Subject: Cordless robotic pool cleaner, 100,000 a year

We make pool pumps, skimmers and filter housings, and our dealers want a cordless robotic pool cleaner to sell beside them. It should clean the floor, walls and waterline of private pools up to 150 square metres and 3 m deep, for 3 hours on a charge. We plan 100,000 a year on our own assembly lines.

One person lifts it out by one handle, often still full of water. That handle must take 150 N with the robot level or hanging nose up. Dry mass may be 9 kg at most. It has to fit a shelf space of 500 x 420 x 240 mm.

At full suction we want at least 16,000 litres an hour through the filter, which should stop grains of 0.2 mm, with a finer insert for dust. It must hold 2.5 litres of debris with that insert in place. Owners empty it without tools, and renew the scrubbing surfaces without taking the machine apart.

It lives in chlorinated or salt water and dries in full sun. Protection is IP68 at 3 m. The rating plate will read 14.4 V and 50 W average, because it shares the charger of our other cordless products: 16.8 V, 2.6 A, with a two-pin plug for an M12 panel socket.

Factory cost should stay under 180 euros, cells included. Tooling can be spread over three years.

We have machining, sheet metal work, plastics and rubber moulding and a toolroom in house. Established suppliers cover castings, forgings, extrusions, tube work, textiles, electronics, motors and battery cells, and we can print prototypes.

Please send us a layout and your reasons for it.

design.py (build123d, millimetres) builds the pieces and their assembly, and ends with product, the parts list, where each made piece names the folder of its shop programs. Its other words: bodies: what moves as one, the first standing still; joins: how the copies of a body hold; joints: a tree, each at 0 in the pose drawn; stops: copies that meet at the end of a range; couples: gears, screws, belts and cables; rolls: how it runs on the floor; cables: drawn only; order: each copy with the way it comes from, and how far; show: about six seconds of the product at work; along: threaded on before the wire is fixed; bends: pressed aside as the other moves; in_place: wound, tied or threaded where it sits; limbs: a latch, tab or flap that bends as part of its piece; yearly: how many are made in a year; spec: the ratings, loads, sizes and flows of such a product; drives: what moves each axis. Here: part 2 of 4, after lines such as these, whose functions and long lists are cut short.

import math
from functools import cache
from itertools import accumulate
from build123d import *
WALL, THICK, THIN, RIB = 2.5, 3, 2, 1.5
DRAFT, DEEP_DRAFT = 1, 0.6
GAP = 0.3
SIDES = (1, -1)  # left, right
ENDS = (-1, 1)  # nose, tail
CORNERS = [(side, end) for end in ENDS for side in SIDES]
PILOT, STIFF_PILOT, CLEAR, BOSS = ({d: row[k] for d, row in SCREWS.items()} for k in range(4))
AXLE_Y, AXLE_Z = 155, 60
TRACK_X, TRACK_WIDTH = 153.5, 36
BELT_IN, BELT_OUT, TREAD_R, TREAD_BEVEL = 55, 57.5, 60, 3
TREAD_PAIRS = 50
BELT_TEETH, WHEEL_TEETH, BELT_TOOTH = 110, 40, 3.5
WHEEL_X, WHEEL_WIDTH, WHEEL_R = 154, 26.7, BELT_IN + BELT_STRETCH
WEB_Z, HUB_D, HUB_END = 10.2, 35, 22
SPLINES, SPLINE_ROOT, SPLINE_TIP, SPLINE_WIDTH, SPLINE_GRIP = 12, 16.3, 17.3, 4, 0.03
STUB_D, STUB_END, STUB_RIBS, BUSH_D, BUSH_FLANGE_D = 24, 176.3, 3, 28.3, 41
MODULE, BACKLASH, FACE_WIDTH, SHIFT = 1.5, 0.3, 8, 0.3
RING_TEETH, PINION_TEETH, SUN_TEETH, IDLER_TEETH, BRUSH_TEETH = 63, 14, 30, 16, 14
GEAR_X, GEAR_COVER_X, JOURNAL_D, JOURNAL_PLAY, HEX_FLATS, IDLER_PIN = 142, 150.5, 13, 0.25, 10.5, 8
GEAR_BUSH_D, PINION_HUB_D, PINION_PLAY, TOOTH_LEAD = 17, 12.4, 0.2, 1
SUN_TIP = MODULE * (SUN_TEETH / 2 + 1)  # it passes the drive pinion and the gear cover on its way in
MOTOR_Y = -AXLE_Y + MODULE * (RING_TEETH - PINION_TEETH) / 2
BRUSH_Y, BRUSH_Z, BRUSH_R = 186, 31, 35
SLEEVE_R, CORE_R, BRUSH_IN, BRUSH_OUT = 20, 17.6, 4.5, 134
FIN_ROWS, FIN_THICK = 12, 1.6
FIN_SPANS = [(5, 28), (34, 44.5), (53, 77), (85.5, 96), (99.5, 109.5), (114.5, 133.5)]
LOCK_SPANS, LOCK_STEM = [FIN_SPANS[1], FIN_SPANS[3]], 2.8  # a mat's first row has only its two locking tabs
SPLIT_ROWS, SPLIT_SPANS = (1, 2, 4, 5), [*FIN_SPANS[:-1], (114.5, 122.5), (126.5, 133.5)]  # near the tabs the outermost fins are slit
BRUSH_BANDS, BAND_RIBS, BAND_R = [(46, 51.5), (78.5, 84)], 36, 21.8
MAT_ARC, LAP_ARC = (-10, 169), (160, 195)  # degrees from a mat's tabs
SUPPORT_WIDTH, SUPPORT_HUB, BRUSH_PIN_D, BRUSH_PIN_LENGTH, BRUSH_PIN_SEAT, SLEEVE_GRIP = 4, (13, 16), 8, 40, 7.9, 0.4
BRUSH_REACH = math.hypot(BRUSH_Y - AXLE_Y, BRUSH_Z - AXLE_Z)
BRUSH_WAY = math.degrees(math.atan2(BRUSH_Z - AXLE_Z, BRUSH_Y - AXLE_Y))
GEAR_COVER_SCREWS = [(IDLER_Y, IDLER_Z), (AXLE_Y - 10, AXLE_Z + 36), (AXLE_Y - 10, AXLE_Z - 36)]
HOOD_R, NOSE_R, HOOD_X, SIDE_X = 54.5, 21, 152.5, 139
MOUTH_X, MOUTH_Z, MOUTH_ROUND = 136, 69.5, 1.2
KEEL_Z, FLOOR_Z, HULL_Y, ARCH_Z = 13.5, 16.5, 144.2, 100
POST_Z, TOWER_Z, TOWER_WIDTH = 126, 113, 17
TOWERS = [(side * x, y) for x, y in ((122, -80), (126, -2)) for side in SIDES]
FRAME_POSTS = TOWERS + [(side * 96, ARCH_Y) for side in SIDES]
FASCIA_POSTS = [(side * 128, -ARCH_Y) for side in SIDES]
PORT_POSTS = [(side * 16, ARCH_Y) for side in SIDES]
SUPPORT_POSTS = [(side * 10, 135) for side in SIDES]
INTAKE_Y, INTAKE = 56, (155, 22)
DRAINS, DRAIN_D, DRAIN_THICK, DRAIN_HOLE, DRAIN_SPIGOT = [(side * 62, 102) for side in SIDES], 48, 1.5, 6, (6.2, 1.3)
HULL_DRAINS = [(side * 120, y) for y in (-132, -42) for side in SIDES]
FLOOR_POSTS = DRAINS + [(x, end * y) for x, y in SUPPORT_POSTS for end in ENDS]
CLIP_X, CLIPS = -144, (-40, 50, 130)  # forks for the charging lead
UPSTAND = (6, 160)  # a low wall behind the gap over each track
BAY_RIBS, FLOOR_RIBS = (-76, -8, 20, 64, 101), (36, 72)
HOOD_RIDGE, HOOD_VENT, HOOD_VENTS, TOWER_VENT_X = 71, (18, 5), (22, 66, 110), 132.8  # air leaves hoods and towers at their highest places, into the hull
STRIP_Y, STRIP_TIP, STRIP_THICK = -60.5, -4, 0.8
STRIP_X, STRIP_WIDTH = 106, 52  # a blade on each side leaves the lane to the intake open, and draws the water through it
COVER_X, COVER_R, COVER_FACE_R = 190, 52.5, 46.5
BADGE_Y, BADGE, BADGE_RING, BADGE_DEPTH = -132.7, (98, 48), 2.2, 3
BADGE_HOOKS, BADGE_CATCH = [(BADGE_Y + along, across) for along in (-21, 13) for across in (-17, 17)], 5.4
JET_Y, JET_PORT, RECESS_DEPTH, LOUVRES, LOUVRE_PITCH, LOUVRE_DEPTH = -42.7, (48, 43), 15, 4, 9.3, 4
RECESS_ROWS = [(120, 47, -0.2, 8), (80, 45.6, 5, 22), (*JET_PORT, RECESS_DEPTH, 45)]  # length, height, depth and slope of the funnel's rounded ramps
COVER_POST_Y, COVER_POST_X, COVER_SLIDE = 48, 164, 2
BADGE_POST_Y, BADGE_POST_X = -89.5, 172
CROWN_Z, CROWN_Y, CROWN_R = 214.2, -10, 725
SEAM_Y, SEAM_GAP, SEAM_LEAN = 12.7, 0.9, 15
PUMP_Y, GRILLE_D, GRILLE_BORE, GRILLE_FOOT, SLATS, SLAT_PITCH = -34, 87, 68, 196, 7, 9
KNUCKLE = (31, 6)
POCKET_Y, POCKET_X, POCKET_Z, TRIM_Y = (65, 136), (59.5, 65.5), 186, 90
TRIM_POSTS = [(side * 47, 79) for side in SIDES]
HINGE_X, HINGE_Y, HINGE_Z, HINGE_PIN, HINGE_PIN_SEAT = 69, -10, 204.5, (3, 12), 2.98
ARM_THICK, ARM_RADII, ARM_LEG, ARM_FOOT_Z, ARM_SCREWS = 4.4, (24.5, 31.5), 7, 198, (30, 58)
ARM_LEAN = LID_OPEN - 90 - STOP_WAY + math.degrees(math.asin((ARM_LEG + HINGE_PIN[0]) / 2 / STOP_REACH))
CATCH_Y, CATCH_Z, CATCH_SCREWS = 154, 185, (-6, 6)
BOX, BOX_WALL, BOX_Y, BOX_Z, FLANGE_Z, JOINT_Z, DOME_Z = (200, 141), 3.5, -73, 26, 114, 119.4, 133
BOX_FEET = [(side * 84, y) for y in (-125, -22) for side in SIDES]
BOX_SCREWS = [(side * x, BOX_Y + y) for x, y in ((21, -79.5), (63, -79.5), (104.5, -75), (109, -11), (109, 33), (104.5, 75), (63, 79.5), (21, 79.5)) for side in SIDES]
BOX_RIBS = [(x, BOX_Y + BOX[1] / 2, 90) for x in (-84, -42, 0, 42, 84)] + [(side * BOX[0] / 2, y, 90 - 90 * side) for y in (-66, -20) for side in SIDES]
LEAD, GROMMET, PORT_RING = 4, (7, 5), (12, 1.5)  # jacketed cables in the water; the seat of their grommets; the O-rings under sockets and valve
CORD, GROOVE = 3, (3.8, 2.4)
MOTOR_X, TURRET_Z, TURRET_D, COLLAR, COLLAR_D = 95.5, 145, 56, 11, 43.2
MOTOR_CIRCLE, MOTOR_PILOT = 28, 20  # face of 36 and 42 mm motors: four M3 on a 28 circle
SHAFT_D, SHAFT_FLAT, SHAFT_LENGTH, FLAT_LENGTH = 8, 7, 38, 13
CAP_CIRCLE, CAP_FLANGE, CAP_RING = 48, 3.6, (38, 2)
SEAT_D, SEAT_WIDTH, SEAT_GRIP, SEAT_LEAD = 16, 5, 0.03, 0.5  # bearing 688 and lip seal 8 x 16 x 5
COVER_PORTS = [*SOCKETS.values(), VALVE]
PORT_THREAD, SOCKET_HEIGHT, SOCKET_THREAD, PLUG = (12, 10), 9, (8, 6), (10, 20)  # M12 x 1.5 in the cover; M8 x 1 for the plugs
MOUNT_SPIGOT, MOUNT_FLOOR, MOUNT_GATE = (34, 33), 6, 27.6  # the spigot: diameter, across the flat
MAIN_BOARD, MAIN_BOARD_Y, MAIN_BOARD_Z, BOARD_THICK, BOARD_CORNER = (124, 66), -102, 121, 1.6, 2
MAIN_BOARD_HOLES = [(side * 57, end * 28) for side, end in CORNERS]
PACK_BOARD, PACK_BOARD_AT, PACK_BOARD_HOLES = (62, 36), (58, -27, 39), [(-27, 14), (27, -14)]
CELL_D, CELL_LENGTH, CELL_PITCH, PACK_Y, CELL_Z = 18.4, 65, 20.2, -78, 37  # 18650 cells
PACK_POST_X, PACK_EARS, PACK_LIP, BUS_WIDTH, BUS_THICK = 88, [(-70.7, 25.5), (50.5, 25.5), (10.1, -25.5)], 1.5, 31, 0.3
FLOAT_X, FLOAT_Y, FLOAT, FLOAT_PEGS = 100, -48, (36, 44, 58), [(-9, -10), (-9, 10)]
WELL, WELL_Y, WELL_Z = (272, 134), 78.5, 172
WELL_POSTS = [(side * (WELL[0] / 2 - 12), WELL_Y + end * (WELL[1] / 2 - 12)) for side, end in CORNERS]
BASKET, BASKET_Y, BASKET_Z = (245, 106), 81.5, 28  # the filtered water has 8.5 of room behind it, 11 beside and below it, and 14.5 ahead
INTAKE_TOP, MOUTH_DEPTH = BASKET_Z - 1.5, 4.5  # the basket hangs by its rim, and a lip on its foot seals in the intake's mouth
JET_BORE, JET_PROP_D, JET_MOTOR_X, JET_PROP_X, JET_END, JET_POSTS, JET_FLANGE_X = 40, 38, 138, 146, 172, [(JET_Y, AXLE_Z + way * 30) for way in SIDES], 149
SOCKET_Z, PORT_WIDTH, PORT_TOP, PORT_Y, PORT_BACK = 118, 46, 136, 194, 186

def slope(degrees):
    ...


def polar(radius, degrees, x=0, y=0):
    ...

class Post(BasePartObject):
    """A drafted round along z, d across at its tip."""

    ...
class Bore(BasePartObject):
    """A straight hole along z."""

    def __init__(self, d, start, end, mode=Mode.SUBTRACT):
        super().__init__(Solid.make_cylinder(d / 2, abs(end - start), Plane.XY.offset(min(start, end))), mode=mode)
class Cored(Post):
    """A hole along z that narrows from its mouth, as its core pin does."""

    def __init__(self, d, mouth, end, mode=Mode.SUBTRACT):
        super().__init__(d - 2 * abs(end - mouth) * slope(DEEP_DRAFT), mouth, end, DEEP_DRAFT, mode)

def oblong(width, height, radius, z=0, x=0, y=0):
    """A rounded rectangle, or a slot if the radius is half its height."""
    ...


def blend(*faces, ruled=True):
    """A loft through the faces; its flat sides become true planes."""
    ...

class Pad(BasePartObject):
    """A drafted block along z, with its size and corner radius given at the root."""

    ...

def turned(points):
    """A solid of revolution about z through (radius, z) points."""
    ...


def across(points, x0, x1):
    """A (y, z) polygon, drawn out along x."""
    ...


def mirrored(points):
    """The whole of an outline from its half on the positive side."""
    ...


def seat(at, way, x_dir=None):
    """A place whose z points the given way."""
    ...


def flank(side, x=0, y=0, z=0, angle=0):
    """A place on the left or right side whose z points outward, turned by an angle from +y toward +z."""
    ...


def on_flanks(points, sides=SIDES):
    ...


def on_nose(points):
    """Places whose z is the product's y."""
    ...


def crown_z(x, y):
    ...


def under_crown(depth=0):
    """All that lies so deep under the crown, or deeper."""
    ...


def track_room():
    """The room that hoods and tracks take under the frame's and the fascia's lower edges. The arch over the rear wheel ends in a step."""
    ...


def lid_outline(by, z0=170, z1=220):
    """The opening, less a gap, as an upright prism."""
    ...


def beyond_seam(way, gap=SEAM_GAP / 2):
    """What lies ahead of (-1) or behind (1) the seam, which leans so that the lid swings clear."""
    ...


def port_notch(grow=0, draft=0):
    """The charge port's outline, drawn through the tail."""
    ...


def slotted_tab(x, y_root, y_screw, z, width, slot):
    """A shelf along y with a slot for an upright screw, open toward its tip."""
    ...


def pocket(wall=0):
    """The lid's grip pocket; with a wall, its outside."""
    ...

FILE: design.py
@cache
def make_lid():
    with BuildPart() as lid:
        add(lid_outline(0.7))
        add(under_crown(), mode=Mode.INTERSECT)
        add(under_crown(WALL), mode=Mode.SUBTRACT)
        add(beyond_seam(1), mode=Mode.INTERSECT)
        add(pocket(WALL) & under_crown(1))
        with BuildPart(mode=Mode.PRIVATE) as ribs:  # from each arm's screws to the pocket
            for side in SIDES:
                corners = [Vector(side * x, y) for x, y in ((HINGE_X, ARM_SCREWS[0]), (HINGE_X, ARM_SCREWS[1]), (50, POCKET_Y[0] + 6))]
                for start, end in zip(corners, corners[1:]):
                    with Locations(Location(Plane((start + end) / 2, end - start, (0, 0, 1)))):
                        Pad((end - start).length, RIB + 0.3, 0, CROWN_Z, ARM_FOOT_Z, DEEP_DRAFT)
        add(ribs.part & under_crown(1))
        with Locations((0, BASKET_Y)):  # keeps the basket down
            Pad(40, RIB, 0, POCKET_Z - 1, WELL_Z + WALL + THIN + 0.6)
        add(pocket(), mode=Mode.SUBTRACT)
        with Locations((0, SEAM_Y)):
            Pad(KNUCKLE[0], 2 * KNUCKLE[1] + 0.6, 1, 220, 200, 0, Mode.SUBTRACT)
            Pad(KNUCKLE[0] + 3.2, 2 * KNUCKLE[1] + 3.8, 2.6, CROWN_Z + 0.3, CROWN_Z - 1.4, 45, Mode.SUBTRACT)
        with Locations(*TRIM_POSTS):
            Bore(CLEAR[2.9], POCKET_Z, POCKET_Z - WALL)
        for x, y, z in [(side * HINGE_X, y, ARM_FOOT_Z) for side in SIDES for y in ARM_SCREWS] + [(x, CATCH_Y, CATCH_Z) for x in CATCH_SCREWS]:
            with Locations((x, y)):
                Post(BOSS[2.9], crown_z(x, y) - 1.4, z)
                Cored(PILOT[2.9], z, crown_z(x, y) - 2.1)
    return lid.part


@cache
def make_lid_trim():
    """The bar that bridges the front of the grip pocket."""
    ahead = lambda y, lean: across([(y + 30 * slope(lean), 180), (y - 10 * slope(lean), 220), (40, 220), (40, 180)], -80, 80)
    with BuildPart() as trim:
        add(pocket(-0.25))
        add(under_crown(-0.5), mode=Mode.INTERSECT)
        add(ahead(TRIM_Y - 0.5, -DRAFT), mode=Mode.INTERSECT)
        add([under_crown(THIN) & ahead(TRIM_Y - WALL, DRAFT), under_crown(7)], mode=Mode.SUBTRACT)
        for x, y in TRIM_POSTS:
            with Locations((x, y)):
                Post(BOSS[2.9], crown_z(x, y) - 1, POCKET_Z)
                Cored(PILOT[2.9], POCKET_Z, crown_z(x, y) - THIN)
    return trim.part


# Chassis

def side_outline(less, x):
    """The chassis seen from the side: round each wheel, and round the brush's gear below it."""
    hood, nose = HOOD_R - less, NOSE_R - less
    way = BRUSH_WAY + math.degrees(math.acos((HOOD_R - NOSE_R) / BRUSH_REACH))
    with BuildSketch(Plane.YZ.offset(x)) as outline:
        with BuildLine():
            Line((0, AXLE_Z + hood), (AXLE_Y, AXLE_Z + hood))
            RadiusArc((AXLE_Y, AXLE_Z + hood), polar(hood, way, AXLE_Y, AXLE_Z), hood)
            Line(polar(hood, way, AXLE_Y, AXLE_Z), polar(nose, way, BRUSH_Y, BRUSH_Z))
            RadiusArc(polar(nose, way, BRUSH_Y, BRUSH_Z), (BRUSH_Y, BRUSH_Z - nose), nose)
            Line((BRUSH_Y, BRUSH_Z - nose), (0, BRUSH_Z - nose))
            mirror(about=Plane.YZ)
        make_face()
    return outline.sketch.face()


def between_walls(half, z, lean):
    """The room between the side walls, so wide at z, and wider upward by the lean."""
    points = [(half + (height - z) * slope(lean), height) for height in (-10, 140)]
    return Solid.extrude(Face(Wire.make_polygon([(x, -260, height) for x, height in mirrored(points)])), (0, 520, 0))


@cache
def hull_room():
    """The flooded hull between the two hoods."""
    profile = [(HULL_Y, FLOOR_Z), (HULL_Y + (ARCH_Z - FLOOR_Z) * slope(DRAFT), ARCH_Z), (180, 115.4), (180, 135)]
    return across(mirrored(profile), -150, 150) & between_walls(MOUTH_X - GAP, FLOOR_Z, DEEP_DRAFT)


@cache
def brush_room():
    """The room under the hull and under both hoods, with the hoods' mouths."""
    inner = HOOD_R - THICK
    ridge, back = polar(inner, HOOD_RIDGE, AXLE_Y, AXLE_Z), HULL_Y + THICK
    with BuildPart() as room:
        with BuildSketch(Plane.YZ):
            with BuildLine():
                Polyline((0, KEEL_Z), (back, KEEL_Z), (back + (ARCH_Z - KEEL_Z) * slope(DRAFT), ARCH_Z - 2), ridge)
                RadiusArc(ridge, polar(inner, 2, AXLE_Y, AXLE_Z), inner)
                Polyline(polar(inner, 2, AXLE_Y, AXLE_Z), (230, 55), (230, -5), (0, -5))
                mirror(about=Plane.YZ)
            make_face()
        extrude(amount=150, both=True)
        add(between_walls(MOUTH_X, MOUTH_Z, -DEEP_DRAFT), mode=Mode.INTERSECT)
        with BuildSketch(Plane.XZ.offset(195)) as mouth:
            Polygon(*mirrored([(MOUTH_X + 25 * slope(DEEP_DRAFT), MOUTH_Z - 25), (MOUTH_X, MOUTH_Z)]), align=None)
            fillet(mouth.vertices().group_by(Axis.Y)[-1], 6)
        mirror(extrude(amount=35, dir=(0, -1, 0)), Plane.XZ)
    return room.part


def hood_field():
    """The shallow field in the middle of the front hood."""
    with BuildPart() as field:
        with BuildSketch(Plane.XZ.offset(168)) as outline:
            Polygon(*mirrored([(25, 75.5), (44, 116)]), align=None)
            fillet(outline.vertices().group_by(Axis.Y)[0], 5)
        extrude(amount=50, dir=(0, -1, 0))
        with Locations(flank(1, 0, -AXLE_Y, AXLE_Z)):
            Bore(2 * HOOD_R - 0.7, -60, 60)
    return field.part


def tower(x, y, wall=0):
    """A pilaster on the hull's side wall; with a wall, its hollow."""
    inner = abs(x) - TOWER_WIDTH / 2
    with BuildPart() as body:
        with Locations((math.copysign((inner + SIDE_X) / 2, x), y)):
            Pad(SIDE_X - inner - 2 * wall, TOWER_WIDTH - 2 * wall, 2, FLOOR_Z - wall, TOWER_Z - wall, DEEP_DRAFT)
    return body.part


def stub_axle():
    """A tube round a screw boss, inside a thrust collar; ribs tie both to the bay's wall and rim. It bears 1.6 kN at the wheel."""
    collar, rim = GEAR_X - GAP, AXLE_Z - BRUSH_Z + NOSE_R - THICK / 2
    with BuildPart() as stub:
        Post(HUB_D + 1.6, SIDE_X, collar)
        Post(HUB_D - 3.4, collar, SIDE_X + GAP, mode=Mode.SUBTRACT)
        Post(STUB_D, SIDE_X, STUB_END, DEEP_DRAFT)
        fillet(stub.edges().filter_by_position(Axis.Z, SIDE_X + GAP - 0.01, SIDE_X + GAP + 0.01).sort_by(SortBy.RADIUS)[0], 1.2)
        chamfer(stub.edges().group_by(Axis.Z)[-1], 0.6)
        with PolarLocations(0, 3, 60, 90):
            Pad(2 * rim, THIN, 0, SIDE_X, collar - 0.5)
        Cored(STUB_D - 2 * WALL, STUB_END, SIDE_X)
        Post(11, SIDE_X, STUB_END, DEEP_DRAFT)
        with PolarLocations(STUB_D / 2 - 4, STUB_RIBS, 90):
            Pad(5.4, THIN + GAP, 0, SIDE_X, STUB_END, DEEP_DRAFT)
        Cored(PILOT[5.5], STUB_END, SIDE_X)
    return stub.part


@cache
def make_chassis():
    at_ends = lambda points: [(end * y, z) for y, z in points for end in ENDS]
    with BuildPart() as chassis:
        extrude(side_outline(0, 0), HOOD_X, both=True)
        add(brush_room(), mode=Mode.SUBTRACT)
        lips = chassis.edges().filter_by(Axis.X).filter_by_position(Axis.Z, MOUTH_Z - 0.01, MOUTH_Z + 0.01).sort_by(Axis.Y)
        fillet([lips[0], lips[-1]], MOUTH_ROUND)  # it runs on round both mouths and along the keel
        bay = blend(side_outline(THICK + 0.15, SIDE_X), side_outline(THICK - 0.15, HOOD_X + 1))
        add([hull_room(), bay, bay.mirror(Plane.YZ), hood_field()], mode=Mode.SUBTRACT)

        # Side bays: stub axles, idler pins and bosses
        with on_flanks(at_ends([(AXLE_Y, AXLE_Z)])):
            add(stub_axle())
        for low, high in ((BRUSH_Z - NOSE_R + THICK / 2, AXLE_Z - SUN_TIP - 1.5), (AXLE_Z + SUN_TIP + 1.5, AXLE_Z + HOOD_R - THICK / 2)):
            with on_flanks(at_ends([(AXLE_Y, (low + high) / 2)])):
                Pad(THIN, high - low, 0, SIDE_X, GEAR_COVER_X - GAP)
        with on_flanks(at_ends(GEAR_COVER_SCREWS)):
            Post(IDLER_PIN, SIDE_X, GEAR_COVER_X, DEEP_DRAFT)
            Cored(PILOT[3.5], GEAR_COVER_X, SIDE_X - 0.5)
        with on_flanks([(COVER_POST_Y, AXLE_Z)]):
            Post(14, SIDE_X, COVER_POST_X)
            Cored(9, COVER_POST_X, SIDE_X)
        with on_flanks([(BADGE_POST_Y, AXLE_Z)]):
            Post(BOSS[4.2], SIDE_X, BADGE_POST_X)
            Cored(PILOT[4.2], BADGE_POST_X, SIDE_X)
        with on_flanks(JET_POSTS, [1]):
            Post(BOSS[3.5], SIDE_X, JET_FLANGE_X)
            Cored(PILOT[3.5], JET_FLANGE_X, SIDE_X - 1.3)
        with on_flanks([(y, (AXLE_Z + HOOD_R + BRUSH_Z - NOSE_R) / 2) for y in BAY_RIBS]):
            Pad(THIN, AXLE_Z + HOOD_R - BRUSH_Z + NOSE_R - THICK, 0, SIDE_X, GEAR_COVER_X)
        with on_flanks([*at_ends([(BRUSH_Y, BRUSH_Z)]), (MOTOR_Y, AXLE_Z)]):
            Bore(GEAR_BUSH_D, MOUTH_X - 2, SIDE_X)
        with on_flanks([(JET_Y, AXLE_Z)]):
            Pad(JET_PORT[0] + 2, JET_PORT[1] + 5, 12, SIDE_X, MOUTH_X - 2, mode=Mode.SUBTRACT)

        # Towers and posts for the frame, the fascia and the charge port
        add([tower(x, y) for x, y in TOWERS])
        add([tower(x, y, THICK) for x, y in TOWERS], mode=Mode.SUBTRACT)
        with Locations(*[(math.copysign(TOWER_VENT_X, x), y) for x, y in TOWERS]):
            Cored(3.6, TOWER_Z + 2, TOWER_Z - THICK)
        ridge_y, ridge_z = polar(HOOD_R - THICK, HOOD_RIDGE, AXLE_Y, AXLE_Z)
        with Locations(*[(side * x, end * ridge_y) for x in HOOD_VENTS for side, end in CORNERS]):
            Pad(*HOOD_VENT, 99, ridge_z + 6, ridge_z - 2, mode=Mode.SUBTRACT)
        with Locations(*[(CLIP_X + way * (LEAD / 2 + 1.7), y) for y in CLIPS for way in SIDES]):
            Pad(THICK, 6, 0.5, AXLE_Z + HOOD_R, AXLE_Z + HOOD_R + 7)
        with Locations(*[(side * (SIDE_X - 0.8), sum(UPSTAND) / 2) for side in SIDES]):
            Pad(WALL, UPSTAND[1] - UPSTAND[0], 0, AXLE_Z + HOOD_R - 1, POST_Z)
        with Locations(*TOWERS):
            Post(BOSS[4.2], TOWER_Z, POST_Z)
            Cored(PILOT[4.2], POST_Z, TOWER_Z - 1)
        with Locations(*FRAME_POSTS[len(TOWERS) :], *FASCIA_POSTS, *PORT_POSTS):
            Post(BOSS[4.2], ARCH_Z + 3.4, POST_Z)
            Cored(PILOT[4.2], POST_Z, ARCH_Z + 6.5)

        # Floor: intake, drains and screw holes
        with Locations((0, INTAKE_Y)):
            Pad(INTAKE[0] + 2 * THICK, INTAKE[1] + 2 * THICK, 9, FLOOR_Z, INTAKE_TOP)
            Pad(INTAKE[0] + 10, INTAKE[1] + 10, 11, KEEL_Z, BRUSH_Z - NOSE_R)
            Pad(INTAKE[0] + 4, INTAKE[1] + 4, 7.9, BRUSH_Z - NOSE_R, KEEL_Z + 0.5, 30, Mode.SUBTRACT)
            Pad(INTAKE[0] + 0.2, INTAKE[1] + 0.2, 6, BRUSH_Z - NOSE_R, BASKET_Z, mode=Mode.SUBTRACT)
            Pad(INTAKE[0] + 2, INTAKE[1] + 2, 7, INTAKE_TOP, INTAKE_TOP - MOUTH_DEPTH, mode=Mode.SUBTRACT)
        with Locations(*DRAINS):
            with PolarLocations(14, 6):
                Bore(10, KEEL_Z, FLOOR_Z)
            Post(DRAIN_SPIGOT[0], KEEL_Z, KEEL_Z - DRAIN_SPIGOT[1], 0)
        with Locations(*HULL_DRAINS):
            Bore(10, KEEL_Z, FLOOR_Z)
        with Locations(*FLOOR_POSTS):
            Post(BOSS[3.5], FLOOR_Z, BOX_Z - GAP)
            Cored(PILOT[3.5], KEEL_Z - DRAIN_SPIGOT[1], BOX_Z)
        with Locations(*[(side * x, -66) for x in FLOOR_RIBS for side in SIDES]):
            Pad(THIN, 150, 0, FLOOR_Z, BOX_Z - THIN)
        with Locations(*BOX_FEET):
            Bore(CLEAR[4.2], KEEL_Z, FLOOR_Z)
        with Locations(*WELL_POSTS):
            Bore(CLEAR[3.5], KEEL_Z, FLOOR_Z)
        with Locations(*[(side * STRIP_X, STRIP_Y) for side in SIDES]):
            Pad(STRIP_WIDTH + 0.4, 2.2, 0, KEEL_Z, FLOOR_Z, 0, Mode.SUBTRACT)
    return chassis.part


STRIP_SECTION = mirrored([(STRIP_THICK / 2, STRIP_TIP - FLOOR_Z), (0.6, -THICK - 1.6), (1.5, -THICK - 0.1), (1, -THICK - 0.1), (1, 0), (5, 0), (5, 2), (1.3, 2), (1, BOX_Z - FLOOR_Z + GAP)])


def make_floor_strip():
    """A soft blade under the hull; its head lies on the floor, and its barbs catch below."""
    with BuildPart() as strip:
        with BuildSketch(Plane.YZ):
            Polygon(*STRIP_SECTION, align=None)
        extrude(amount=STRIP_WIDTH / 2, both=True)
    return strip.part


def make_drain_flap():
    """Suction holds it shut; it drops when the robot is lifted out."""
    with BuildPart() as flap:
        with BuildSketch():
            Circle(DRAIN_D / 2)
            Circle(DRAIN_HOLE / 2, mode=Mode.SUBTRACT)
        extrude(amount=DRAIN_THICK)
    return flap.part


# Running gear

def gear(teeth, shift=0, play=BACKLASH / 2, tip=None, root=None):
    """An involute spur outline with a tooth on +x. With negative play it is the room inside a ring gear."""
    pitch, pressure = MODULE * teeth / 2, math.radians(20)
    base, tip, root = pitch * math.cos(pressure), tip or pitch + MODULE * (1 + shift), root or pitch - MODULE * (1.25 - shift)
    involute = lambda angle: math.tan(angle) - angle
    width = MODULE * (math.pi / 2 + 2 * shift * math.tan(pressure)) - play
    half = lambda r: math.degrees(width / (2 * pitch) + involute(pressure) - involute(math.acos(min(base / r, 1))))
    start, edges = max(base, root), []
    for k in range(teeth):
        at = lambda r, way: polar(r, 360 * k / teeth + way * half(r))
        for way in (-1, 1):
            edges.append(Edge.make_three_point_arc(at(start, way), at((start + tip) / 2, way), at(tip, way)))
            if root < base:
                edges.append(Edge.make_line(at(root, way), at(base, way)))
        edges.append(Edge.make_line(at(tip, -1), at(tip, 1)))
        edges.append(Edge.make_line(at(root, 1), polar(root, 360 * (k + 1) / teeth - half(root))))
    face = Face(Wire(edges))
    return face if face.normal_at().Z > 0 else -face


def flatted(d, flat):
    """A round with one flat; flat is the size across."""
    with BuildSketch() as outline:
        Circle(d / 2)
        with Locations(((flat - d) / 2, 0)):
            Rectangle(flat, 2 * d, mode=Mode.INTERSECT)
    return outline.sketch.face()


def splined(foot, grow=0, lead=0):
    """The drafted end of the wheel's hub, with its lead-in; shrunk a little for grip, the sun gear's bore."""
    faces = []
    for z, less in [(0, lead), *([(lead, 0)] if lead else []), (FACE_WIDTH, 0)]:
        more = grow + z * slope(DEEP_DRAFT) - less
        spline = [Vector(r + more, way * (SPLINE_WIDTH / 2 + more), foot + z) for r, way in ((SPLINE_ROOT, -1), (SPLINE_TIP, -1), (SPLINE_TIP, 1), (SPLINE_ROOT, 1))]
        faces.append(Face(Wire.make_polygon([corner.rotate(Axis.Z, 360 * k / SPLINES) for k in range(SPLINES) for corner in spline])))
    return blend(*faces)


def tooth_lead(tip, z, way):
    """What a chamfer takes off the ends of teeth that slide into mesh."""
    return turned([(tip - TOOTH_LEAD, z), (tip + 1, z), (tip + 1, z + way * (TOOTH_LEAD + 1))])


def hexagon(flats, z=0):
    return Face(Wire.make_polygon([(*polar(flats / math.sqrt(3), 60 * k), z) for k in range(6)]))


def loop(radius, z):
    """The outline round both wheels."""
    return oblong(2 * (AXLE_Y + radius), 2 * radius, 99, z)


def belt_places(count):
    """Places at even steps along the middle of the belt; their y points outward from a wheel's centre."""
    straight, r = 2 * AXLE_Y, (BELT_IN + BELT_OUT) / 2
    steps = [2 * (straight + math.pi * r) * k / count for k in range(count // 2)]
    half = [Pos(AXLE_Y - min(s, straight), 0) * Rot(0, 0, math.degrees(max(s - straight, 0) / r)) for s in steps]
    return half + [Rot(0, 0, 180) * place for place in half]


def belt_teeth(count, offsets, foot, tip, radius=0):
    """Ribs on the belt, each with its (half width, radius) at the foot and at the tip."""
    rib = Face(Wire.make_polygon(mirrored([foot, tip])))
    rib = rib if rib.normal_at().Z > 0 else -rib
    if radius:
        rib = rib.fillet_2d(radius, rib.vertices().group_by(Axis.Y)[-1])
    return [place * Pos(offset, 0) * rib for place in belt_places(count) for offset in offsets]


@cache
def make_track():
    with BuildPart() as track:
        with BuildSketch():
            SlotCenterToCenter(2 * AXLE_Y, 2 * BELT_OUT)
            add(belt_teeth(TREAD_PAIRS, (-2, 2), (1.8, BELT_OUT - 0.4), (0.85, TREAD_R), 0.9))
            SlotCenterToCenter(2 * AXLE_Y, 2 * BELT_IN, mode=Mode.SUBTRACT)
            add(belt_teeth(BELT_TEETH, (0,), (2.8, BELT_IN + 0.4), (1.5, BELT_IN - BELT_TOOTH)))
        extrude(amount=TRACK_WIDTH)
        flush, proud = BELT_OUT + 0.1, TREAD_R + 0.3
        add(blend(*[loop(r, z) for r, z in ((flush, 0), (proud, TREAD_BEVEL), (proud, TRACK_WIDTH - TREAD_BEVEL), (flush, TRACK_WIDTH))]), mode=Mode.INTERSECT)
        with BuildSketch(Plane.XY.offset(WHEEL_WIDTH)):  # room for the wheels' flanges
            SlotCenterToCenter(2 * AXLE_Y, 2 * BELT_IN)
        extrude(amount=TRACK_WIDTH, mode=Mode.SUBTRACT)
    return track.part


def wheel_rim(z):
    """The rim with the teeth that drive the track, drafted toward the hull."""
    less, root, points = (WHEEL_WIDTH - z) * slope(DEEP_DRAFT), WHEEL_R - BELT_TOOTH, []
    for k in range(WHEEL_TEETH):
        for r, angle in ((root, -2.4), (WHEEL_R - 0.1, -1.3), (WHEEL_R - 0.1, 1.3), (root, 2.4)):
            points.append((*polar(r - less, (k + 0.5) * 360 / WHEEL_TEETH + angle - math.copysign(math.degrees(less / r), angle) * 0.7), z))
    return Face(Wire.make_polygon(points))


@cache
def make_wheel():
    """Its hull side lies on z = 0."""
    pitch, inside, hub_foot = MODULE * RING_TEETH / 2, 2 * (WHEEL_R - BELT_TOOTH - THICK - 0.1), GEAR_X - WHEEL_X
    with BuildPart() as wheel:
        add(blend(wheel_rim(0), wheel_rim(WHEEL_WIDTH)))
        Post(2 * WHEEL_R, WHEEL_WIDTH, WHEEL_WIDTH + THIN, 0)
        Post(inside, WHEEL_WIDTH + THIN, WEB_Z + WALL, DEEP_DRAFT, Mode.SUBTRACT)
        Post(inside - 0.4, 0, WEB_Z - FACE_WIDTH, 15, Mode.SUBTRACT)
        with BuildSketch(Plane.XY.offset(WEB_Z - FACE_WIDTH)):
            add(gear(RING_TEETH, SHIFT, -BACKLASH / 2, pitch + MODULE * (1.25 + SHIFT) - 0.1, pitch - MODULE * (1 - SHIFT) + 0.1))
        extrude(amount=FACE_WIDTH, mode=Mode.SUBTRACT)
        Post(HUB_D, WEB_Z + 1, HUB_END, DEEP_DRAFT)
        Post(HUB_D, WEB_Z + 1, hub_foot + FACE_WIDTH, DEEP_DRAFT)
        add(splined(hub_foot, lead=0.5))
        with PolarLocations(33.5, 6):
            Pad(34, RIB + 0.3, 0, WEB_Z + 1, HUB_END - 3)
        with PolarLocations(32.5, 6, 30):
            Bore(21, WEB_Z - 1, WEB_Z + WALL + 1)
        Post(BUSH_D + JOURNAL_PLAY, HUB_END, hub_foot, DEEP_DRAFT, Mode.SUBTRACT)
    return wheel.part


def make_axle_bush():
    """The wheel's journal and retaining cap. It pilots the wheel onto the stub axle, and is clamped there and keyed to the stub's ribs."""
    length, key = STUB_END - GEAR_X, STUB_D - 2 * WALL - GAP
    with BuildPart() as bush:
        Post(BUSH_D, 0, -length, DEEP_DRAFT)
        Post(BUSH_FLANGE_D, 0, WALL, 0)
        Post(STUB_D + 0.1, -length, 0, DEEP_DRAFT, Mode.SUBTRACT)
        mouth = bush.edges().group_by(Axis.Z)[0].sort_by(SortBy.RADIUS)
        chamfer(mouth, 0.6)
        with BuildSketch():
            Circle(key / 2)
            Circle(key / 2 - THIN, mode=Mode.SUBTRACT)
            with PolarLocations(key / 2, STUB_RIBS, 90):
                Rectangle(8, THIN, mode=Mode.SUBTRACT)
        extrude(amount=-WALL, taper=8)
        Bore(CLEAR[5.5], 0, WALL)
    return bush.part


def make_sun_gear():
    """Pressed onto the splines of the wheel's hub, up to its shoulder; it drives the brush."""
    with BuildPart() as sun:
        extrude(gear(SUN_TEETH), FACE_WIDTH)
        add([tooth_lead(SUN_TIP, 0, 1), splined(0, -SPLINE_GRIP)], mode=Mode.SUBTRACT)
    return sun.part

def make_idler():
    with BuildPart() as idler:
        extrude(gear(IDLER_TEETH), FACE_WIDTH)
        Post(IDLER_PIN + 3.6, 0, SIDE_X + GAP - GEAR_X)
        with BuildSketch(Plane.XY.offset(FACE_WIDTH)):
            Circle(8.3)
            Circle(6, mode=Mode.SUBTRACT)
        extrude(amount=WALL - FACE_WIDTH, taper=DRAFT, mode=Mode.SUBTRACT)
        Post(IDLER_PIN + 0.4, SIDE_X + GAP - GEAR_X, FACE_WIDTH, DEEP_DRAFT, Mode.SUBTRACT)
    return idler.part


def make_brush_gear():
    """Its journals run in the bush and in the gear cover; its hexagon drives the brush."""
    shoulder = BRUSH_OUT + 0.5 - GEAR_X
    with BuildPart() as pinion:
        extrude(gear(BRUSH_TEETH), FACE_WIDTH)
        Post(JOURNAL_D, FACE_WIDTH, HOOD_X - GEAR_X, 0)
        Post(JOURNAL_D - 0.1, 0, shoulder, DEEP_DRAFT)
        add(blend(hexagon(HEX_FLATS, shoulder), hexagon(HEX_FLATS - 0.3, shoulder - 14)))
        Post(9.8, HOOD_X - GEAR_X, WALL, mode=Mode.SUBTRACT)
        Post(5.6, WALL, shoulder - 11.5, mode=Mode.SUBTRACT)
    return pinion.part


PINION_X, SHAFT_END = WHEEL_X + 1, MOTOR_X + SHAFT_LENGTH
PINION_FOOT = SHAFT_END - FLAT_LENGTH + 0.5


def make_drive_pinion():
    """Its long hub runs in a bush in the chassis wall, which takes the teeth's force; the drafted socket lets it tilt on the gearmotor's shaft."""
    floor = SHAFT_END - PINION_X
    with BuildPart() as pinion:
        extrude(gear(PINION_TEETH, SHIFT), FACE_WIDTH)
        add(tooth_lead(MODULE * (PINION_TEETH / 2 + 1 + SHIFT), FACE_WIDTH, -1), mode=Mode.SUBTRACT)
        Post(PINION_HUB_D, 0, PINION_FOOT - PINION_X, DEEP_DRAFT)
        Post(11, FACE_WIDTH, WALL, mode=Mode.SUBTRACT)
        Post(8.3, WALL, floor + WALL, DEEP_DRAFT, Mode.SUBTRACT)
        Bore(4.3, floor, floor + WALL)
        with BuildSketch(Plane.XY.offset(floor)):
            add(flatted(SHAFT_D, SHAFT_FLAT))
        extrude(amount=-FLAT_LENGTH, taper=-DEEP_DRAFT, mode=Mode.SUBTRACT)
    return pinion.part


def wall_bush(end_x, bore):
    """Pressed into the chassis wall; it reaches out to the gear or the cover that keeps it there."""
    length = end_x - GAP - SIDE_X
    with BuildPart() as bush:
        Post(GEAR_BUSH_D + 4, 0, GEAR_X - GAP - SIDE_X, 0)
        Post(GEAR_BUSH_D, 0, length)
        Post(GEAR_BUSH_D + 0.08, 0, -THICK, 0)
        Post(bore, length, -THICK, DEEP_DRAFT, Mode.SUBTRACT)
        chamfer(bush.edges().group_by(Axis.Z)[0].sort_by(SortBy.RADIUS)[-1], 0.4)
    return bush.part


def make_gear_bush():
    return wall_bush(GEAR_X, JOURNAL_D + JOURNAL_PLAY)


def make_pinion_bush():
    return wall_bush(GEAR_COVER_X, PINION_HUB_D + 2 * (SIDE_X - THICK - PINION_FOOT) * slope(DEEP_DRAFT) + PINION_PLAY)


def make_gear_cover():
    """Built about the wheel's axis, with x toward the hood; it fits all four corners."""
    local = lambda y, z: (y - AXLE_Y, z - AXLE_Z)
    with BuildPart() as cover:
        with BuildSketch():
            add(Pos(-AXLE_Y, -AXLE_Z) * Plane.YZ.to_local_coords(side_outline(THICK + 0.4, 0)))
            with Locations((-47, 0)):
                Rectangle(120, 120, align=(Align.MIN, Align.CENTER), mode=Mode.INTERSECT)
            Circle(SUN_TIP + 0.6, mode=Mode.SUBTRACT)
            with Locations(local(BRUSH_Y, BRUSH_Z), local(-MOTOR_Y, AXLE_Z)):
                Circle((JOURNAL_D + JOURNAL_PLAY + 0.1) / 2, mode=Mode.SUBTRACT)
            with Locations(*[local(*place) for place in GEAR_COVER_SCREWS]):
                Circle(CLEAR[3.5] / 2, mode=Mode.SUBTRACT)
        extrude(amount=THIN / 2, both=True)
    return cover.part


# Brushes: z runs outward from the robot's middle

BRUSH_MID = (BRUSH_IN + BRUSH_OUT) / 2
BRUSH_KEYS, PLUG_D, FLOOD_R, FLOOD_HOLES = 2, 29, 10.6, 6


def core_outside(grow):
    """The brush core with its keys, drafted both ways from the middle."""
    less = (BRUSH_MID - BRUSH_IN) * slope(DEEP_DRAFT)
    with BuildPart() as body:
        add(turned([(0, BRUSH_IN), (CORE_R + grow - less, BRUSH_IN), (CORE_R + grow, BRUSH_MID), (CORE_R + grow - less, BRUSH_OUT), (0, BRUSH_OUT)]))
        with PolarLocations(CORE_R - 0.5, BRUSH_KEYS, 90):
            for end in (BRUSH_IN, BRUSH_OUT):
                Pad(3.2 + 2 * grow, 3.4 + 2 * grow, 0, BRUSH_MID, end, DEEP_DRAFT)
    return body.part


@cache
def fin(start, end):
    with BuildSketch(Plane.XZ) as outline:
        with Locations((SLEEVE_R - 1, start)):
            Rectangle(BRUSH_R - SLEEVE_R + 1, end - start, align=Align.MIN)
        fillet(outline.vertices().group_by(Axis.X)[-1], 1.5)
    return Pos(0, -FIN_THICK / 2) * Solid.extrude(outline.sketch.face(), (0, FIN_THICK, 0))


def ring_sector(inner, outer, arc, start=BRUSH_IN, end=BRUSH_OUT):
    section = Face(Wire.make_polygon([(inner, 0, start), (outer, 0, start), (outer, 0, end), (inner, 0, end)]))
    return Rot(0, 0, arc[0]) * Solid.revolve(section, arc[1] - arc[0], Axis.Z)


@cache
def make_brush_sleeve():
    """Half of a brush's mat. The barbed tabs at one edge are pulled through the slots in the other mat's lap, and unbutton with the roller in place."""
    stem = LOCK_STEM / 2
    grip = [(stem + more, BRUSH_R - 5 + 1.4 * k + along) for k in range(3) for more, along in ((0, 0), (0.7, 0.3), (0.7, 0.7), (0, 1))]
    tab = [(stem, SLEEVE_R - 1), (stem, BAND_R), (3.6, BAND_R), (3.6, BAND_R + 1), (stem, BAND_R + 4), (stem, BRUSH_R)]
    tab = [*tab[:-1], *grip, tab[-1], *[(-y, r) for y, r in tab[::-1]]]
    with BuildPart() as sleeve:
        add(ring_sector(CORE_R - 2, SLEEVE_R, MAT_ARC))
        add([Rot(0, 0, 360 * k / FIN_ROWS) * fin(*span) for k in range(1, FIN_ROWS // 2) for span in (SPLIT_SPANS if k in SPLIT_ROWS else FIN_SPANS)])
        add([Solid.extrude(Face(Wire.make_polygon([(r, y, start) for y, r in tab])), (0, 0, end - start)) for start, end in LOCK_SPANS])
        add([ring_sector(SLEEVE_R, BAND_R, (LAP_ARC[1] - 178, LAP_ARC[0]), *band) for band in BRUSH_BANDS])
        for start, end in BRUSH_BANDS:
            with BuildSketch(Plane.XY.offset(start)):
                with PolarLocations(BAND_R, BAND_RIBS // 2 - 4, 25, 180 - 4 * 360 / BAND_RIBS):
                    Rectangle(2, 1.1)
            extrude(amount=end - start, mode=Mode.SUBTRACT)
        add(ring_sector(SLEEVE_R, BAND_R, LAP_ARC))
        for start, end in LOCK_SPANS:
            with Locations((-SLEEVE_R, 0, (start + end) / 2)):
                Box(8, LOCK_STEM, end - start + 0.4, mode=Mode.SUBTRACT)
        add(core_outside(-SLEEVE_GRIP), mode=Mode.SUBTRACT)
    return sleeve.part


def make_brush_core():
    """It floods and drains through its end wall and its plug."""
    socket = BRUSH_OUT - 15
    with BuildPart() as core:
        add(core_outside(0))
        Cored(PLUG_D, BRUSH_IN, BRUSH_OUT - WALL)
        Post(15.6, BRUSH_OUT - WALL, socket - THIN)
        add(blend(hexagon(HEX_FLATS + 0.15, BRUSH_OUT), hexagon(HEX_FLATS - 0.17, socket)), mode=Mode.SUBTRACT)
        with PolarLocations(FLOOD_R, FLOOD_HOLES):
            Bore(4.4, BRUSH_OUT - WALL, BRUSH_OUT)
    return core.part


def make_brush_plug():
    """The brush's inner bearing, pressed into its core."""
    start, shoulder, depth = SUPPORT_WIDTH / 2 + GAP, SUPPORT_HUB[1] / 2 + GAP, BRUSH_PIN_LENGTH / 2 + 1
    with BuildPart() as plug:
        Post(2 * SLEEVE_R - 1, start, BRUSH_IN, 0)
        Cored(PLUG_D + 0.08, BRUSH_IN, BRUSH_IN + 10, Mode.ADD)
        Post(PLUG_D - 4.4, BRUSH_IN + 10, BRUSH_IN, mode=Mode.SUBTRACT)
        Post(SUPPORT_HUB[0] + 5, BRUSH_IN, shoulder + THIN)
        Post(BRUSH_PIN_D + 4, shoulder, depth)
        Post(SUPPORT_HUB[0] + 1, start, shoulder, mode=Mode.SUBTRACT)
        Post(BRUSH_PIN_D + 0.15, depth, shoulder, DEEP_DRAFT, Mode.SUBTRACT)
        with PolarLocations(FLOOD_R, FLOOD_HOLES, 30):
            Bore(2.6, start, BRUSH_IN)
    return plug.part


def make_centre_support():
    """Built for the tail, about the brush's axis: x is the product's y, and y its z."""
    wall, keel = HULL_Y + THICK - BRUSH_Y, KEEL_Z - BRUSH_Z
    foot = SUPPORT_POSTS[0][1] - BRUSH_Y
    with BuildPart() as support:
        with BuildSketch():
            Circle(SLEEVE_R + 1)
            Polygon((0, -SLEEVE_R), (wall + 0.2, keel - 3), (wall + 0.2, keel), (wall + 1.4, 60), (-12, 60), (12, 36), (19, 8), align=None)
        extrude(amount=SUPPORT_WIDTH / 2, both=True)
        for way in SIDES:
            Post(SUPPORT_HUB[0], 0, way * SUPPORT_HUB[1] / 2)
        Bore(BRUSH_PIN_SEAT, -SUPPORT_HUB[1], SUPPORT_HUB[1])
        with Locations(((foot - 6 + wall + 2) / 2, keel - 1.5)):
            for way in SIDES:
                Pad(wall + 2 - foot + 6, THICK, 0, 0, way * 16, DEEP_DRAFT)
        with Locations(*[seat((foot, keel, x), (0, 1, 0)) for x, _ in SUPPORT_POSTS]):
            Bore(CLEAR[3.5], 1, -4)
    return support.part


# Side covers: the face lies on z = 0, x is the product's y

def cover_recess(wall=0):
    """The funnel round the jet's port, less the badge's island; with a wall, its back."""
    sections = []
    for length, height, depth, lean in RECESS_ROWS:
        out, down = polar(wall, 90 - lean)
        sections.append(oblong(length + 2 * out, height + 2 * wall, 4 + wall, -depth - max(down, 0.8 * wall), JET_Y))
    funnel = blend(*sections, ruled=False)
    island = blend(oblong(BADGE[0] + 1.6 - 2 * wall, BADGE[1] + 12, 24, 1, BADGE_Y), oblong(BADGE[0] + 2.4 - 2 * wall, BADGE[1] + 12.8, 24.4, -20, BADGE_Y))
    return funnel - island


COVER_SEAT = STUB_END + WALL - COVER_X  # where it rests on the axle bushes
COVER_CLAW = (AXLE_Y - BUSH_FLANGE_D / 2 - 0.1, COVER_SEAT - WALL - 0.2)  # the far corner of the claws' slot


@cache
def make_side_cover():
    """It slides back onto the rear axle bush and is locked by one screw under the badge."""
    with BuildPart() as cover:
        add(blend(loop(COVER_FACE_R, 0), loop(COVER_R - 0.1, -3.2), loop(COVER_R, -6)))
        add(blend(loop(COVER_FACE_R - 0.6, -THICK), loop(COVER_R - 2.3, -4.9), loop(COVER_R - 2.2, -6)), mode=Mode.SUBTRACT)
        add(cover_recess(WALL))
        with Locations((BADGE_Y, 0)):
            Pad(BADGE[0] + 4.6, BADGE[1] + 4.6, 99, -1, -BADGE_DEPTH - 2.2)
        with Locations((BADGE_POST_Y, 0)):
            Post(12.4, -BADGE_DEPTH, BADGE_POST_X - COVER_X)
        add(cover_recess(), mode=Mode.SUBTRACT)
        with Locations((JET_Y, 0)):
            Pad(*JET_PORT, 4, -RECESS_DEPTH + 1, -RECESS_DEPTH - WALL, 0, Mode.SUBTRACT)
        louvre = blend(oblong(110, 1.7, 0, -RECESS_DEPTH - 1.5, JET_Y), oblong(110, 1.1, 0, -LOUVRE_DEPTH, JET_Y))
        add([(place * louvre) & cover_recess(0.8 * WALL) for place in GridLocations(0, LOUVRE_PITCH, 1, LOUVRES)])
        with Locations((BADGE_Y, 0)):
            Pad(BADGE[0] + 0.3, BADGE[1] + 0.3, 99, 0, -BADGE_DEPTH, mode=Mode.SUBTRACT)
        with Locations((BADGE_POST_Y, 0)):
            Post(8.6, -BADGE_DEPTH, BADGE_POST_X + WALL - COVER_X, mode=Mode.SUBTRACT)
            Bore(CLEAR[4.2], 0, -30)
        for x, y in BADGE_HOOKS:  # windows and catches for the badge's hooks
            with Locations((x, y + math.copysign(2.2, y))):
                Pad(9, THIN, 0, -BADGE_DEPTH - 1, -BADGE_DEPTH - BADGE_CATCH, DEEP_DRAFT)
            with Locations((x, y)):
                Pad(7, 3.1, 0, -BADGE_DEPTH, -BADGE_DEPTH - BADGE_CATCH, DEEP_DRAFT, Mode.SUBTRACT)
        with Locations((COVER_POST_Y, 0)):
            Post(13, -WALL, COVER_POST_X - COVER_X, DEEP_DRAFT)
            Cored(10.2, COVER_POST_X - COVER_X, -THICK)
            with GridLocations(0, 32, 1, 2):
                Pad(50, RIB, 0, -WALL, -8)
        for end, root in zip(ENDS, (-BADGE_DEPTH - 2.2, -THICK)):  # collars round the axle screws' heads
            with Locations((end * AXLE_Y + COVER_SLIDE / 2, 0)):
                Pad(14.6 + COVER_SLIDE, 14.4, 99, root, COVER_SEAT, DEEP_DRAFT)
                Pad(11.2 + COVER_SLIDE, 11, 99, COVER_SEAT, root, DEEP_DRAFT, Mode.SUBTRACT)
        x, z = COVER_CLAW
        with Locations((x - 4.2, -2.5), (x - 4.2, 2.5)):  # claws
            Pad(12, THIN, 0, -WALL, z - 2.2, DEEP_DRAFT)
        with Locations((x + 2, 0)):
            Pad(4, 8, 0, COVER_SEAT, z, 0, Mode.SUBTRACT)
    return cover.part


def make_badge_ring():
    with BuildPart() as ring:
        Pad(*BADGE, 99, 0, BADGE_DEPTH + 0.2, 0)
        Pad(BADGE[0] - 2 * BADGE_RING, BADGE[1] - 2 * BADGE_RING, 99, 1, 4, 0, Mode.SUBTRACT)
        Pad(BADGE[0] - 8, BADGE[1] - 8, 99, 0, 1, 0, Mode.SUBTRACT)
    return ring.part


def make_badge():
    """z = 0 is the floor of its pocket in the side cover."""
    with BuildPart() as badge:
        Pad(BADGE[0] - 2 * BADGE_RING - 0.2, BADGE[1] - 2 * BADGE_RING - 0.2, 99, 1, BADGE_DEPTH, 0)
        fillet(badge.edges().group_by(Axis.Z)[-1], 1.3)
        for along, side in BADGE_HOOKS:
            way = math.copysign(1, side)
            hook = [(0.1, 1), (1.45, 1), (1.4, -BADGE_CATCH), (2.1, -BADGE_CATCH - 0.6), (1.2, -BADGE_CATCH - 2.6), (0.3, -BADGE_CATCH - 2.6)]
            add(across([(side + way * y, z) for y, z in hook], along - BADGE_Y - 4, along - BADGE_Y + 4) & Pos(along - BADGE_Y, side) * Pad(6.2, 8, 0, 1, -BADGE_CATCH - 3, DEEP_DRAFT, Mode.PRIVATE))
    return badge.part


def make_hinge_arm():
    """A swan neck that carries the lid up and forward. Built about the pivot."""
    inner, outer = ARM_RADII
    foot, reach = ARM_FOOT_Z - HINGE_Z, ARM_SCREWS[1] - HINGE_Y + 6
    with BuildPart() as arm:
        with BuildSketch(Plane.YZ):
            Circle(outer)
            Circle(inner, mode=Mode.SUBTRACT)
            with Locations((0, foot - 0.5)):
                Rectangle(80, 40, align=(Align.CENTER, Align.MAX), mode=Mode.INTERSECT)
            with Locations(Rot(0, 0, -ARM_LEAN) * Pos(-ARM_LEG / 2, 0)):
                Rectangle(40, 80, align=(Align.MAX, Align.CENTER), mode=Mode.SUBTRACT)
                Rectangle(ARM_LEG, inner + 1, align=(Align.MIN, Align.MAX))
            Circle(ARM_LEG / 2)
            Circle(HINGE_PIN[0] / 2 + 0.1, mode=Mode.SUBTRACT)
        extrude(amount=ARM_THICK / 2, both=True)
        with Locations(*[flank(side, 0, (inner - 1 + reach) / 2, foot - THICK / 2) for side in SIDES]):
            Pad(reach - inner + 1, THICK, 0, 0, 5.5, DEEP_DRAFT)
        with Locations(*[(0, y - HINGE_Y) for y in ARM_SCREWS]):
            Bore(CLEAR[2.9], foot + 1, foot - THICK - 1)
    return arm.part


def catch_loop(x, less):
    with BuildSketch(Plane.YZ.offset(x)) as outline:
        with BuildLine():
            Polyline((8 - less, -13), (8 - less, -less), (-5 + less, -less), (-5 + less, less - 1.6), (6.6 + less, less - 1.6), (6.6 + less, -13))
            ThreePointArc((6.6 + less, -13), (10.6, less - 17), (14.6 - less, -13))
            Polyline((14.6 - less, -13), (14.6 - less, -7), (16.5 - less, -2.6), (16.5 - less, -1.9 - less), (14.6 - less, 0.3 - less), (13.2 + less, 0.3 - less), (13.2 + less, -13))
            ThreePointArc((13.2 + less, -13), (10.6, -15.6 - less), (8 - less, -13))
        make_face()
    return outline.sketch.face()


def make_lid_catch():
    """A sprung loop whose nose snaps 1.5 under the frame's ledge. Built about its screws."""
    with BuildPart() as catch:
        add(blend(catch_loop(-10.5, 0.11), catch_loop(0, 0), catch_loop(10.5, 0.11)))
        with Locations(*[(x, 0) for x in CATCH_SCREWS]):
            Bore(CLEAR[2.9], 1, -3)
    return catch.part


SOCKET_PLACE = seat((0, PORT_Y, SOCKET_Z), (0, 1, 0), (-1, 0, 0))


def port_room(depth):
    """All that lies so deep under the charge port's outside, or deeper."""
    y = PORT_Y - depth
    return port_notch(-depth, DRAFT) & across([(y + 12.4, 80), (y + 5, 123), (y - 1, 140), (170, 140), (170, 80)], -40, 40)


@cache
def make_charge_port():
    with BuildPart() as port:
        add(port_room(0))
        split(bisect_by=Plane.XZ.offset(-PORT_BACK), keep=Keep.BOTTOM)
        add(port_room(WALL), mode=Mode.SUBTRACT)
        add(SOCKET_PLACE * Post(26, 12, -WALL, mode=Mode.PRIVATE) & port_room(1))
        with on_nose([(0, SOCKET_Z)]):
            Post(22, PORT_Y + 10, PORT_Y, mode=Mode.SUBTRACT)
            Bore(12.2, PORT_Y, PORT_Y - WALL)
        add([slotted_tab(x, PORT_Y + 2.5, y, POST_Z, 12, CLEAR[4.2]) for x, y in PORT_POSTS])
        add(track_room(), mode=Mode.SUBTRACT)
    return port.part


def make_charge_cap():
    """Its wall is squeezed between the socket and the port's well, whose floor is z = 0."""
    with BuildPart() as cap:
        Post(22.6, 0, 7, 0)
        fillet(cap.edges().group_by(Axis.Z)[-1], 2)
        Post(15.6, 0, 5, 0, Mode.SUBTRACT)
        with Locations((0, -5)):
            Pad(9, 2.6, 0.8, 7, 11)
    return cap.part


# Sealed box

def collar_features():
    """The seat for a seal cap, with the motor's face on z = 0: what is added, and what is cut."""
    with BuildPart() as metal:
        Post(COLLAR_D, 1.5, COLLAR)
        with PolarLocations(CAP_CIRCLE / 2, 3):
            Post(BOSS[2.9], 1.5, COLLAR)
    with BuildPart() as holes:
        Post(COLLAR_D - 2 * THICK - 0.3, COLLAR, THICK)
        Bore(MOTOR_PILOT + 0.1, -0.5, THICK, Mode.ADD)
        with PolarLocations(MOTOR_CIRCLE / 2, 4, 45):
            Bore(3.3, -0.5, THICK, Mode.ADD)
        with PolarLocations(CAP_CIRCLE / 2, 3):
            Cored(STIFF_PILOT[2.9], COLLAR, THICK, Mode.ADD)
    return metal.part, holes.part


DRIVE_PLACES = {side: flank(side, MOTOR_X, MOTOR_Y, AXLE_Z) for side in SIDES}
PUMP_PLACE = Pos(0, PUMP_Y, TURRET_Z) * Rot(0, 0, -90)


@cache
def tub_room():
    with BuildPart() as room:
        with Locations((0, BOX_Y)):
            Pad(BOX[0] - 2 * BOX_WALL, BOX[1] - 2 * BOX_WALL, 3, JOINT_Z, BOX_Z + BOX_WALL, DEEP_DRAFT)
    return room.part


@cache
def make_motor_tub():
    collar, holes = collar_features()
    floor, rim = BOX_Z + BOX_WALL, JOINT_Z - GROOVE[1]
    with BuildPart() as tub:
        with Locations((0, BOX_Y)):
            Pad(*BOX, 6.5, FLANGE_Z, BOX_Z, DEEP_DRAFT)
            Pad(BOX[0] + 27, BOX[1] + 27, 16, FLANGE_Z, rim, 0)
            Pad(BOX[0] + 8.8, BOX[1] + 8.8, 10.9, rim, JOINT_Z, 0)
            Pad(BOX[0] + 1.4 + GROOVE[0], BOX[1] + 1.4 + GROOVE[0], 9.1, rim, JOINT_Z, 0, Mode.SUBTRACT)
            Pad(BOX[0] + 1.4 - GROOVE[0], BOX[1] + 1.4 - GROOVE[0], 5.3, rim, JOINT_Z, 0)
        with Locations(*[Pos(x, y) * Rot(0, 0, way) for x, y, way in BOX_RIBS]):
            add(blend(oblong(14, 2.8, 0, FLANGE_Z, 5), oblong(4, 1.2, 0, BOX_Z + 1)))
        add([place * collar for place in DRIVE_PLACES.values()])
        add(tub_room(), mode=Mode.SUBTRACT)
        with Locations(*BOX_SCREWS):
            Post(BOSS[3.5], rim, JOINT_Z, 0)
            Post(BOSS[3.5] - 0.3, FLANGE_Z, FLANGE_Z - 6.5)
            Cored(STIFF_PILOT[3.5], JOINT_Z, FLANGE_Z - 5.3)
        with Locations(*BOX_FEET):
            Post(BOSS[4.2], BOX_Z, FLOOR_Z)
            Cored(STIFF_PILOT[4.2], FLOOR_Z, BOX_Z + 1.6)
        for side, end in CORNERS:  # upright seats for the gearmotors' faces
            with Locations((side * (MOTOR_X + 1), MOTOR_Y + end * 11.5)):
                Pad(2, 9, 0, floor, AXLE_Z + 15, 0)
        add([place * holes for place in DRIVE_PLACES.values()], mode=Mode.SUBTRACT)
        board = [(PACK_BOARD_AT[0] + x, PACK_BOARD_AT[1] + y, PACK_BOARD_AT[2]) for x, y in PACK_BOARD_HOLES]
        for x, y, z in board + [(x, PACK_Y + y, CELL_Z - PACK_LIP) for x, y in PACK_EARS]:
            with Locations((x, y)):
                Post(BOSS[2.9], floor, z)
                Cored(STIFF_PILOT[2.9], z, floor - 1.7)
        with Locations((0, PACK_Y)):  # ribs under the battery
            with GridLocations(PACK_POST_X - 4.5, 0, 3, 1):
                Pad(THIN, 2 * CELL_PITCH, 0, floor, CELL_Z - PACK_LIP)
    return tub.part


def make_box_gasket():
    """Its cord's middle lies on z = 0."""
    with BuildPart() as gasket:
        path = oblong(BOX[0] + 1.4, BOX[1] + 1.4, 7.2).outer_wire()
        with BuildSketch(Plane.XZ):
            with Locations((BOX[0] / 2 + 0.7, 0)):
                Circle(CORD / 2)
        sweep(path=path)
    return gasket.part


@cache
def make_box_cover():
    roof = DOME_Z - BOX_WALL
    with BuildPart() as cover:
        with Locations((0, BOX_Y)):
            Pad(BOX[0] + 27, BOX[1] + 27, 16, JOINT_Z, JOINT_Z + BOX_WALL, 0)
            Pad(BOX[0] - 3, BOX[1] - 3, 7, JOINT_Z + BOX_WALL, DOME_Z)
        with Locations((0, PUMP_Y)):
            Post(TURRET_D, DOME_Z, TURRET_Z + THICK)
        with Locations((0, BOX_Y)):
            Pad(BOX[0] - 3 - 2 * BOX_WALL, BOX[1] - 3 - 2 * BOX_WALL, 3.5, JOINT_Z, roof, mode=Mode.SUBTRACT)
        with Locations((0, PUMP_Y)):
            Post(TURRET_D - 2 * THICK, roof, TURRET_Z, mode=Mode.SUBTRACT)
        extrude(PUMP_PLACE * flatted(*[v + GAP for v in MOUNT_SPIGOT]), THICK, mode=Mode.SUBTRACT)
        with Locations(*BOX_SCREWS):
            Bore(CLEAR[3.5], JOINT_Z, JOINT_Z + BOX_WALL)
        with Locations(*COVER_PORTS):
            Bore(PORT_THREAD[0] + 0.2, roof, DOME_Z)
            Bore(15.7, DOME_Z - 0.8 * PORT_RING[1], DOME_Z)
        with Locations(*[(x, MAIN_BOARD_Y + y) for x, y in MAIN_BOARD_HOLES]):
            Post(BOSS[2.9], roof, MAIN_BOARD_Z + BOARD_THICK)
            Cored(STIFF_PILOT[2.9], MAIN_BOARD_Z + BOARD_THICK, roof + 1.8)
        with Locations(*[(side * (FLOAT_X + x), FLOAT_Y + y) for x, y in FLOAT_PEGS for side in SIDES]):
            Post(3.8, DOME_Z, DOME_Z + 18, DEEP_DRAFT)
        with Locations(*[(side * 54, PUMP_Y - 8) for side in SIDES]):  # ribs against the water's pressure
            Pad(THIN, 50, 0, roof, roof - 7)
    return cover.part


def ring_groove():
    """The groove for a cap's O-ring, sunk upward from z = 0."""
    ring, depth = (CAP_RING[0] + CAP_RING[1]) / 2, 0.78 * CAP_RING[1]
    return turned([(ring - 1.42, 0), (ring + 1.42, 0), (ring + 1.28, depth), (ring - 1.28, depth)])


def make_pump_mount():
    """Leads the pump motor's 8 W from its face, on z = 0, into the pump's stream. The motor's screws clamp it on the turret."""
    with BuildPart() as mount:
        extrude(Pos(0, 0, THICK) * flatted(*MOUNT_SPIGOT), -THICK, taper=2)
        Post(TURRET_D - GAP, THICK, MOUNT_FLOOR, 2)
        Post(COLLAR_D, MOUNT_FLOOR, COLLAR, 2)
        with PolarLocations(CAP_CIRCLE / 2, 3):
            Post(BOSS[2.9] + 0.6, MOUNT_FLOOR, COLLAR, 2)
            Bore(3, COLLAR, THICK + RIB)  # tapped M3
        Post(COLLAR_D - 2 * THICK - 1, COLLAR, MOUNT_FLOOR, 4, Mode.SUBTRACT)
        Post(MOTOR_PILOT + 0.1, MOUNT_FLOOR, 0, 3, Mode.SUBTRACT)
        with PolarLocations(MOTOR_CIRCLE / 2, 4, 45):
            Post(3.3, MOUNT_FLOOR, 0, 1.5, Mode.SUBTRACT)
        fillet(mount.edges().filter_by_position(Axis.Z, MOUNT_FLOOR - 0.01, MOUNT_FLOOR + 0.01).filter_by(lambda edge: MOTOR_CIRCLE / 2 + 3 < edge.radius < COLLAR_D / 2), 0.8)
        with Locations((0, MOUNT_GATE + WALL / 2)):  # a flat at which the gate is trimmed
            Pad(20, WALL, 0, THICK, MOUNT_FLOOR, 0, Mode.SUBTRACT)
        groove = ring_groove()
        with Locations((0, 0, THICK)):
            add(groove.fillet(0.5, groove.edges().group_by(Axis.Z)[-1].filter_by(GeomType.CIRCLE)), mode=Mode.SUBTRACT)
    return mount.part


def make_seal_cap():
    """Holds the bearing and the lip seal, and covers the motor's face screws."""
    bore = (SEAT_D - SEAT_GRIP) / 2
    with BuildPart() as cap:
        with BuildSketch():
            Circle(COLLAR_D / 2 + 1.6)
            with PolarLocations(CAP_CIRCLE / 2, 3):
                Circle(4)
                Circle(CLEAR[2.9] / 2, mode=Mode.SUBTRACT)
        extrude(amount=CAP_FLANGE)
        Post(SEAT_D + 2 * WALL, CAP_FLANGE, 2 * SEAT_WIDTH + WALL)
        add(ring_groove(), mode=Mode.SUBTRACT)
        add(turned([(0, 0), (bore + SEAT_LEAD, 0), (bore, SEAT_LEAD), (bore, 2 * SEAT_WIDTH), (5, 2 * SEAT_WIDTH), (5, 20), (0, 20)]), mode=Mode.SUBTRACT)
    return cap.part


def make_bearing_spacer():
    """Stands on the motor's pilot, and keeps the water from pushing seal and bearing in."""
    with BuildPart() as spacer:
        Post(MOTOR_PILOT - 0.3, 2, COLLAR - 0.1, DEEP_DRAFT)
        Cored(14, 2, COLLAR - 0.1)
    return spacer.part


PACK_POSTS = [(PACK_POST_X, WALL, CLEAR[2.9]), (-PACK_POST_X, 9.5, PILOT[2.9])]  # place, length and size of the hole
CELL_PLACES = [((column - 3.5) * CELL_PITCH, row * CELL_PITCH / 2) for column in range(8) for row in ENDS]


@cache
def make_cell_holder():
    """The cells' ends lie on z = 0. Two of them, one turned over, hold the pack."""
    half = CELL_LENGTH / 2
    with BuildPart() as holder:
        with Locations(*CELL_PLACES):
            Post(CELL_D + 2.6, 0, 8)
        with BuildSketch(Plane.XY.offset(-PACK_LIP)):
            RectangleRounded(2 * PACK_POST_X + 10, 2 * CELL_PITCH + 1.6, 5)
            Rectangle(8 * CELL_PITCH - 2, BUS_WIDTH + 1.4, mode=Mode.SUBTRACT)
        extrude(amount=PACK_LIP)
        with Locations(*PACK_EARS):
            Pad(11, 12, 3, -PACK_LIP, THIN)
            Cored(CLEAR[2.9], THIN, -PACK_LIP)
        with Locations(*CELL_PLACES):
            Post(CELL_D + 0.1, 8, 0, mode=Mode.SUBTRACT)
        for x, depth, hole in PACK_POSTS:
            with Locations((x, 0)):
                Post(9.2, 0, half, DEEP_DRAFT)
                Post(5.8, -PACK_LIP, half - depth, DEEP_DRAFT, Mode.SUBTRACT)
                Cored(hole, half, half - depth)
    return holder.part
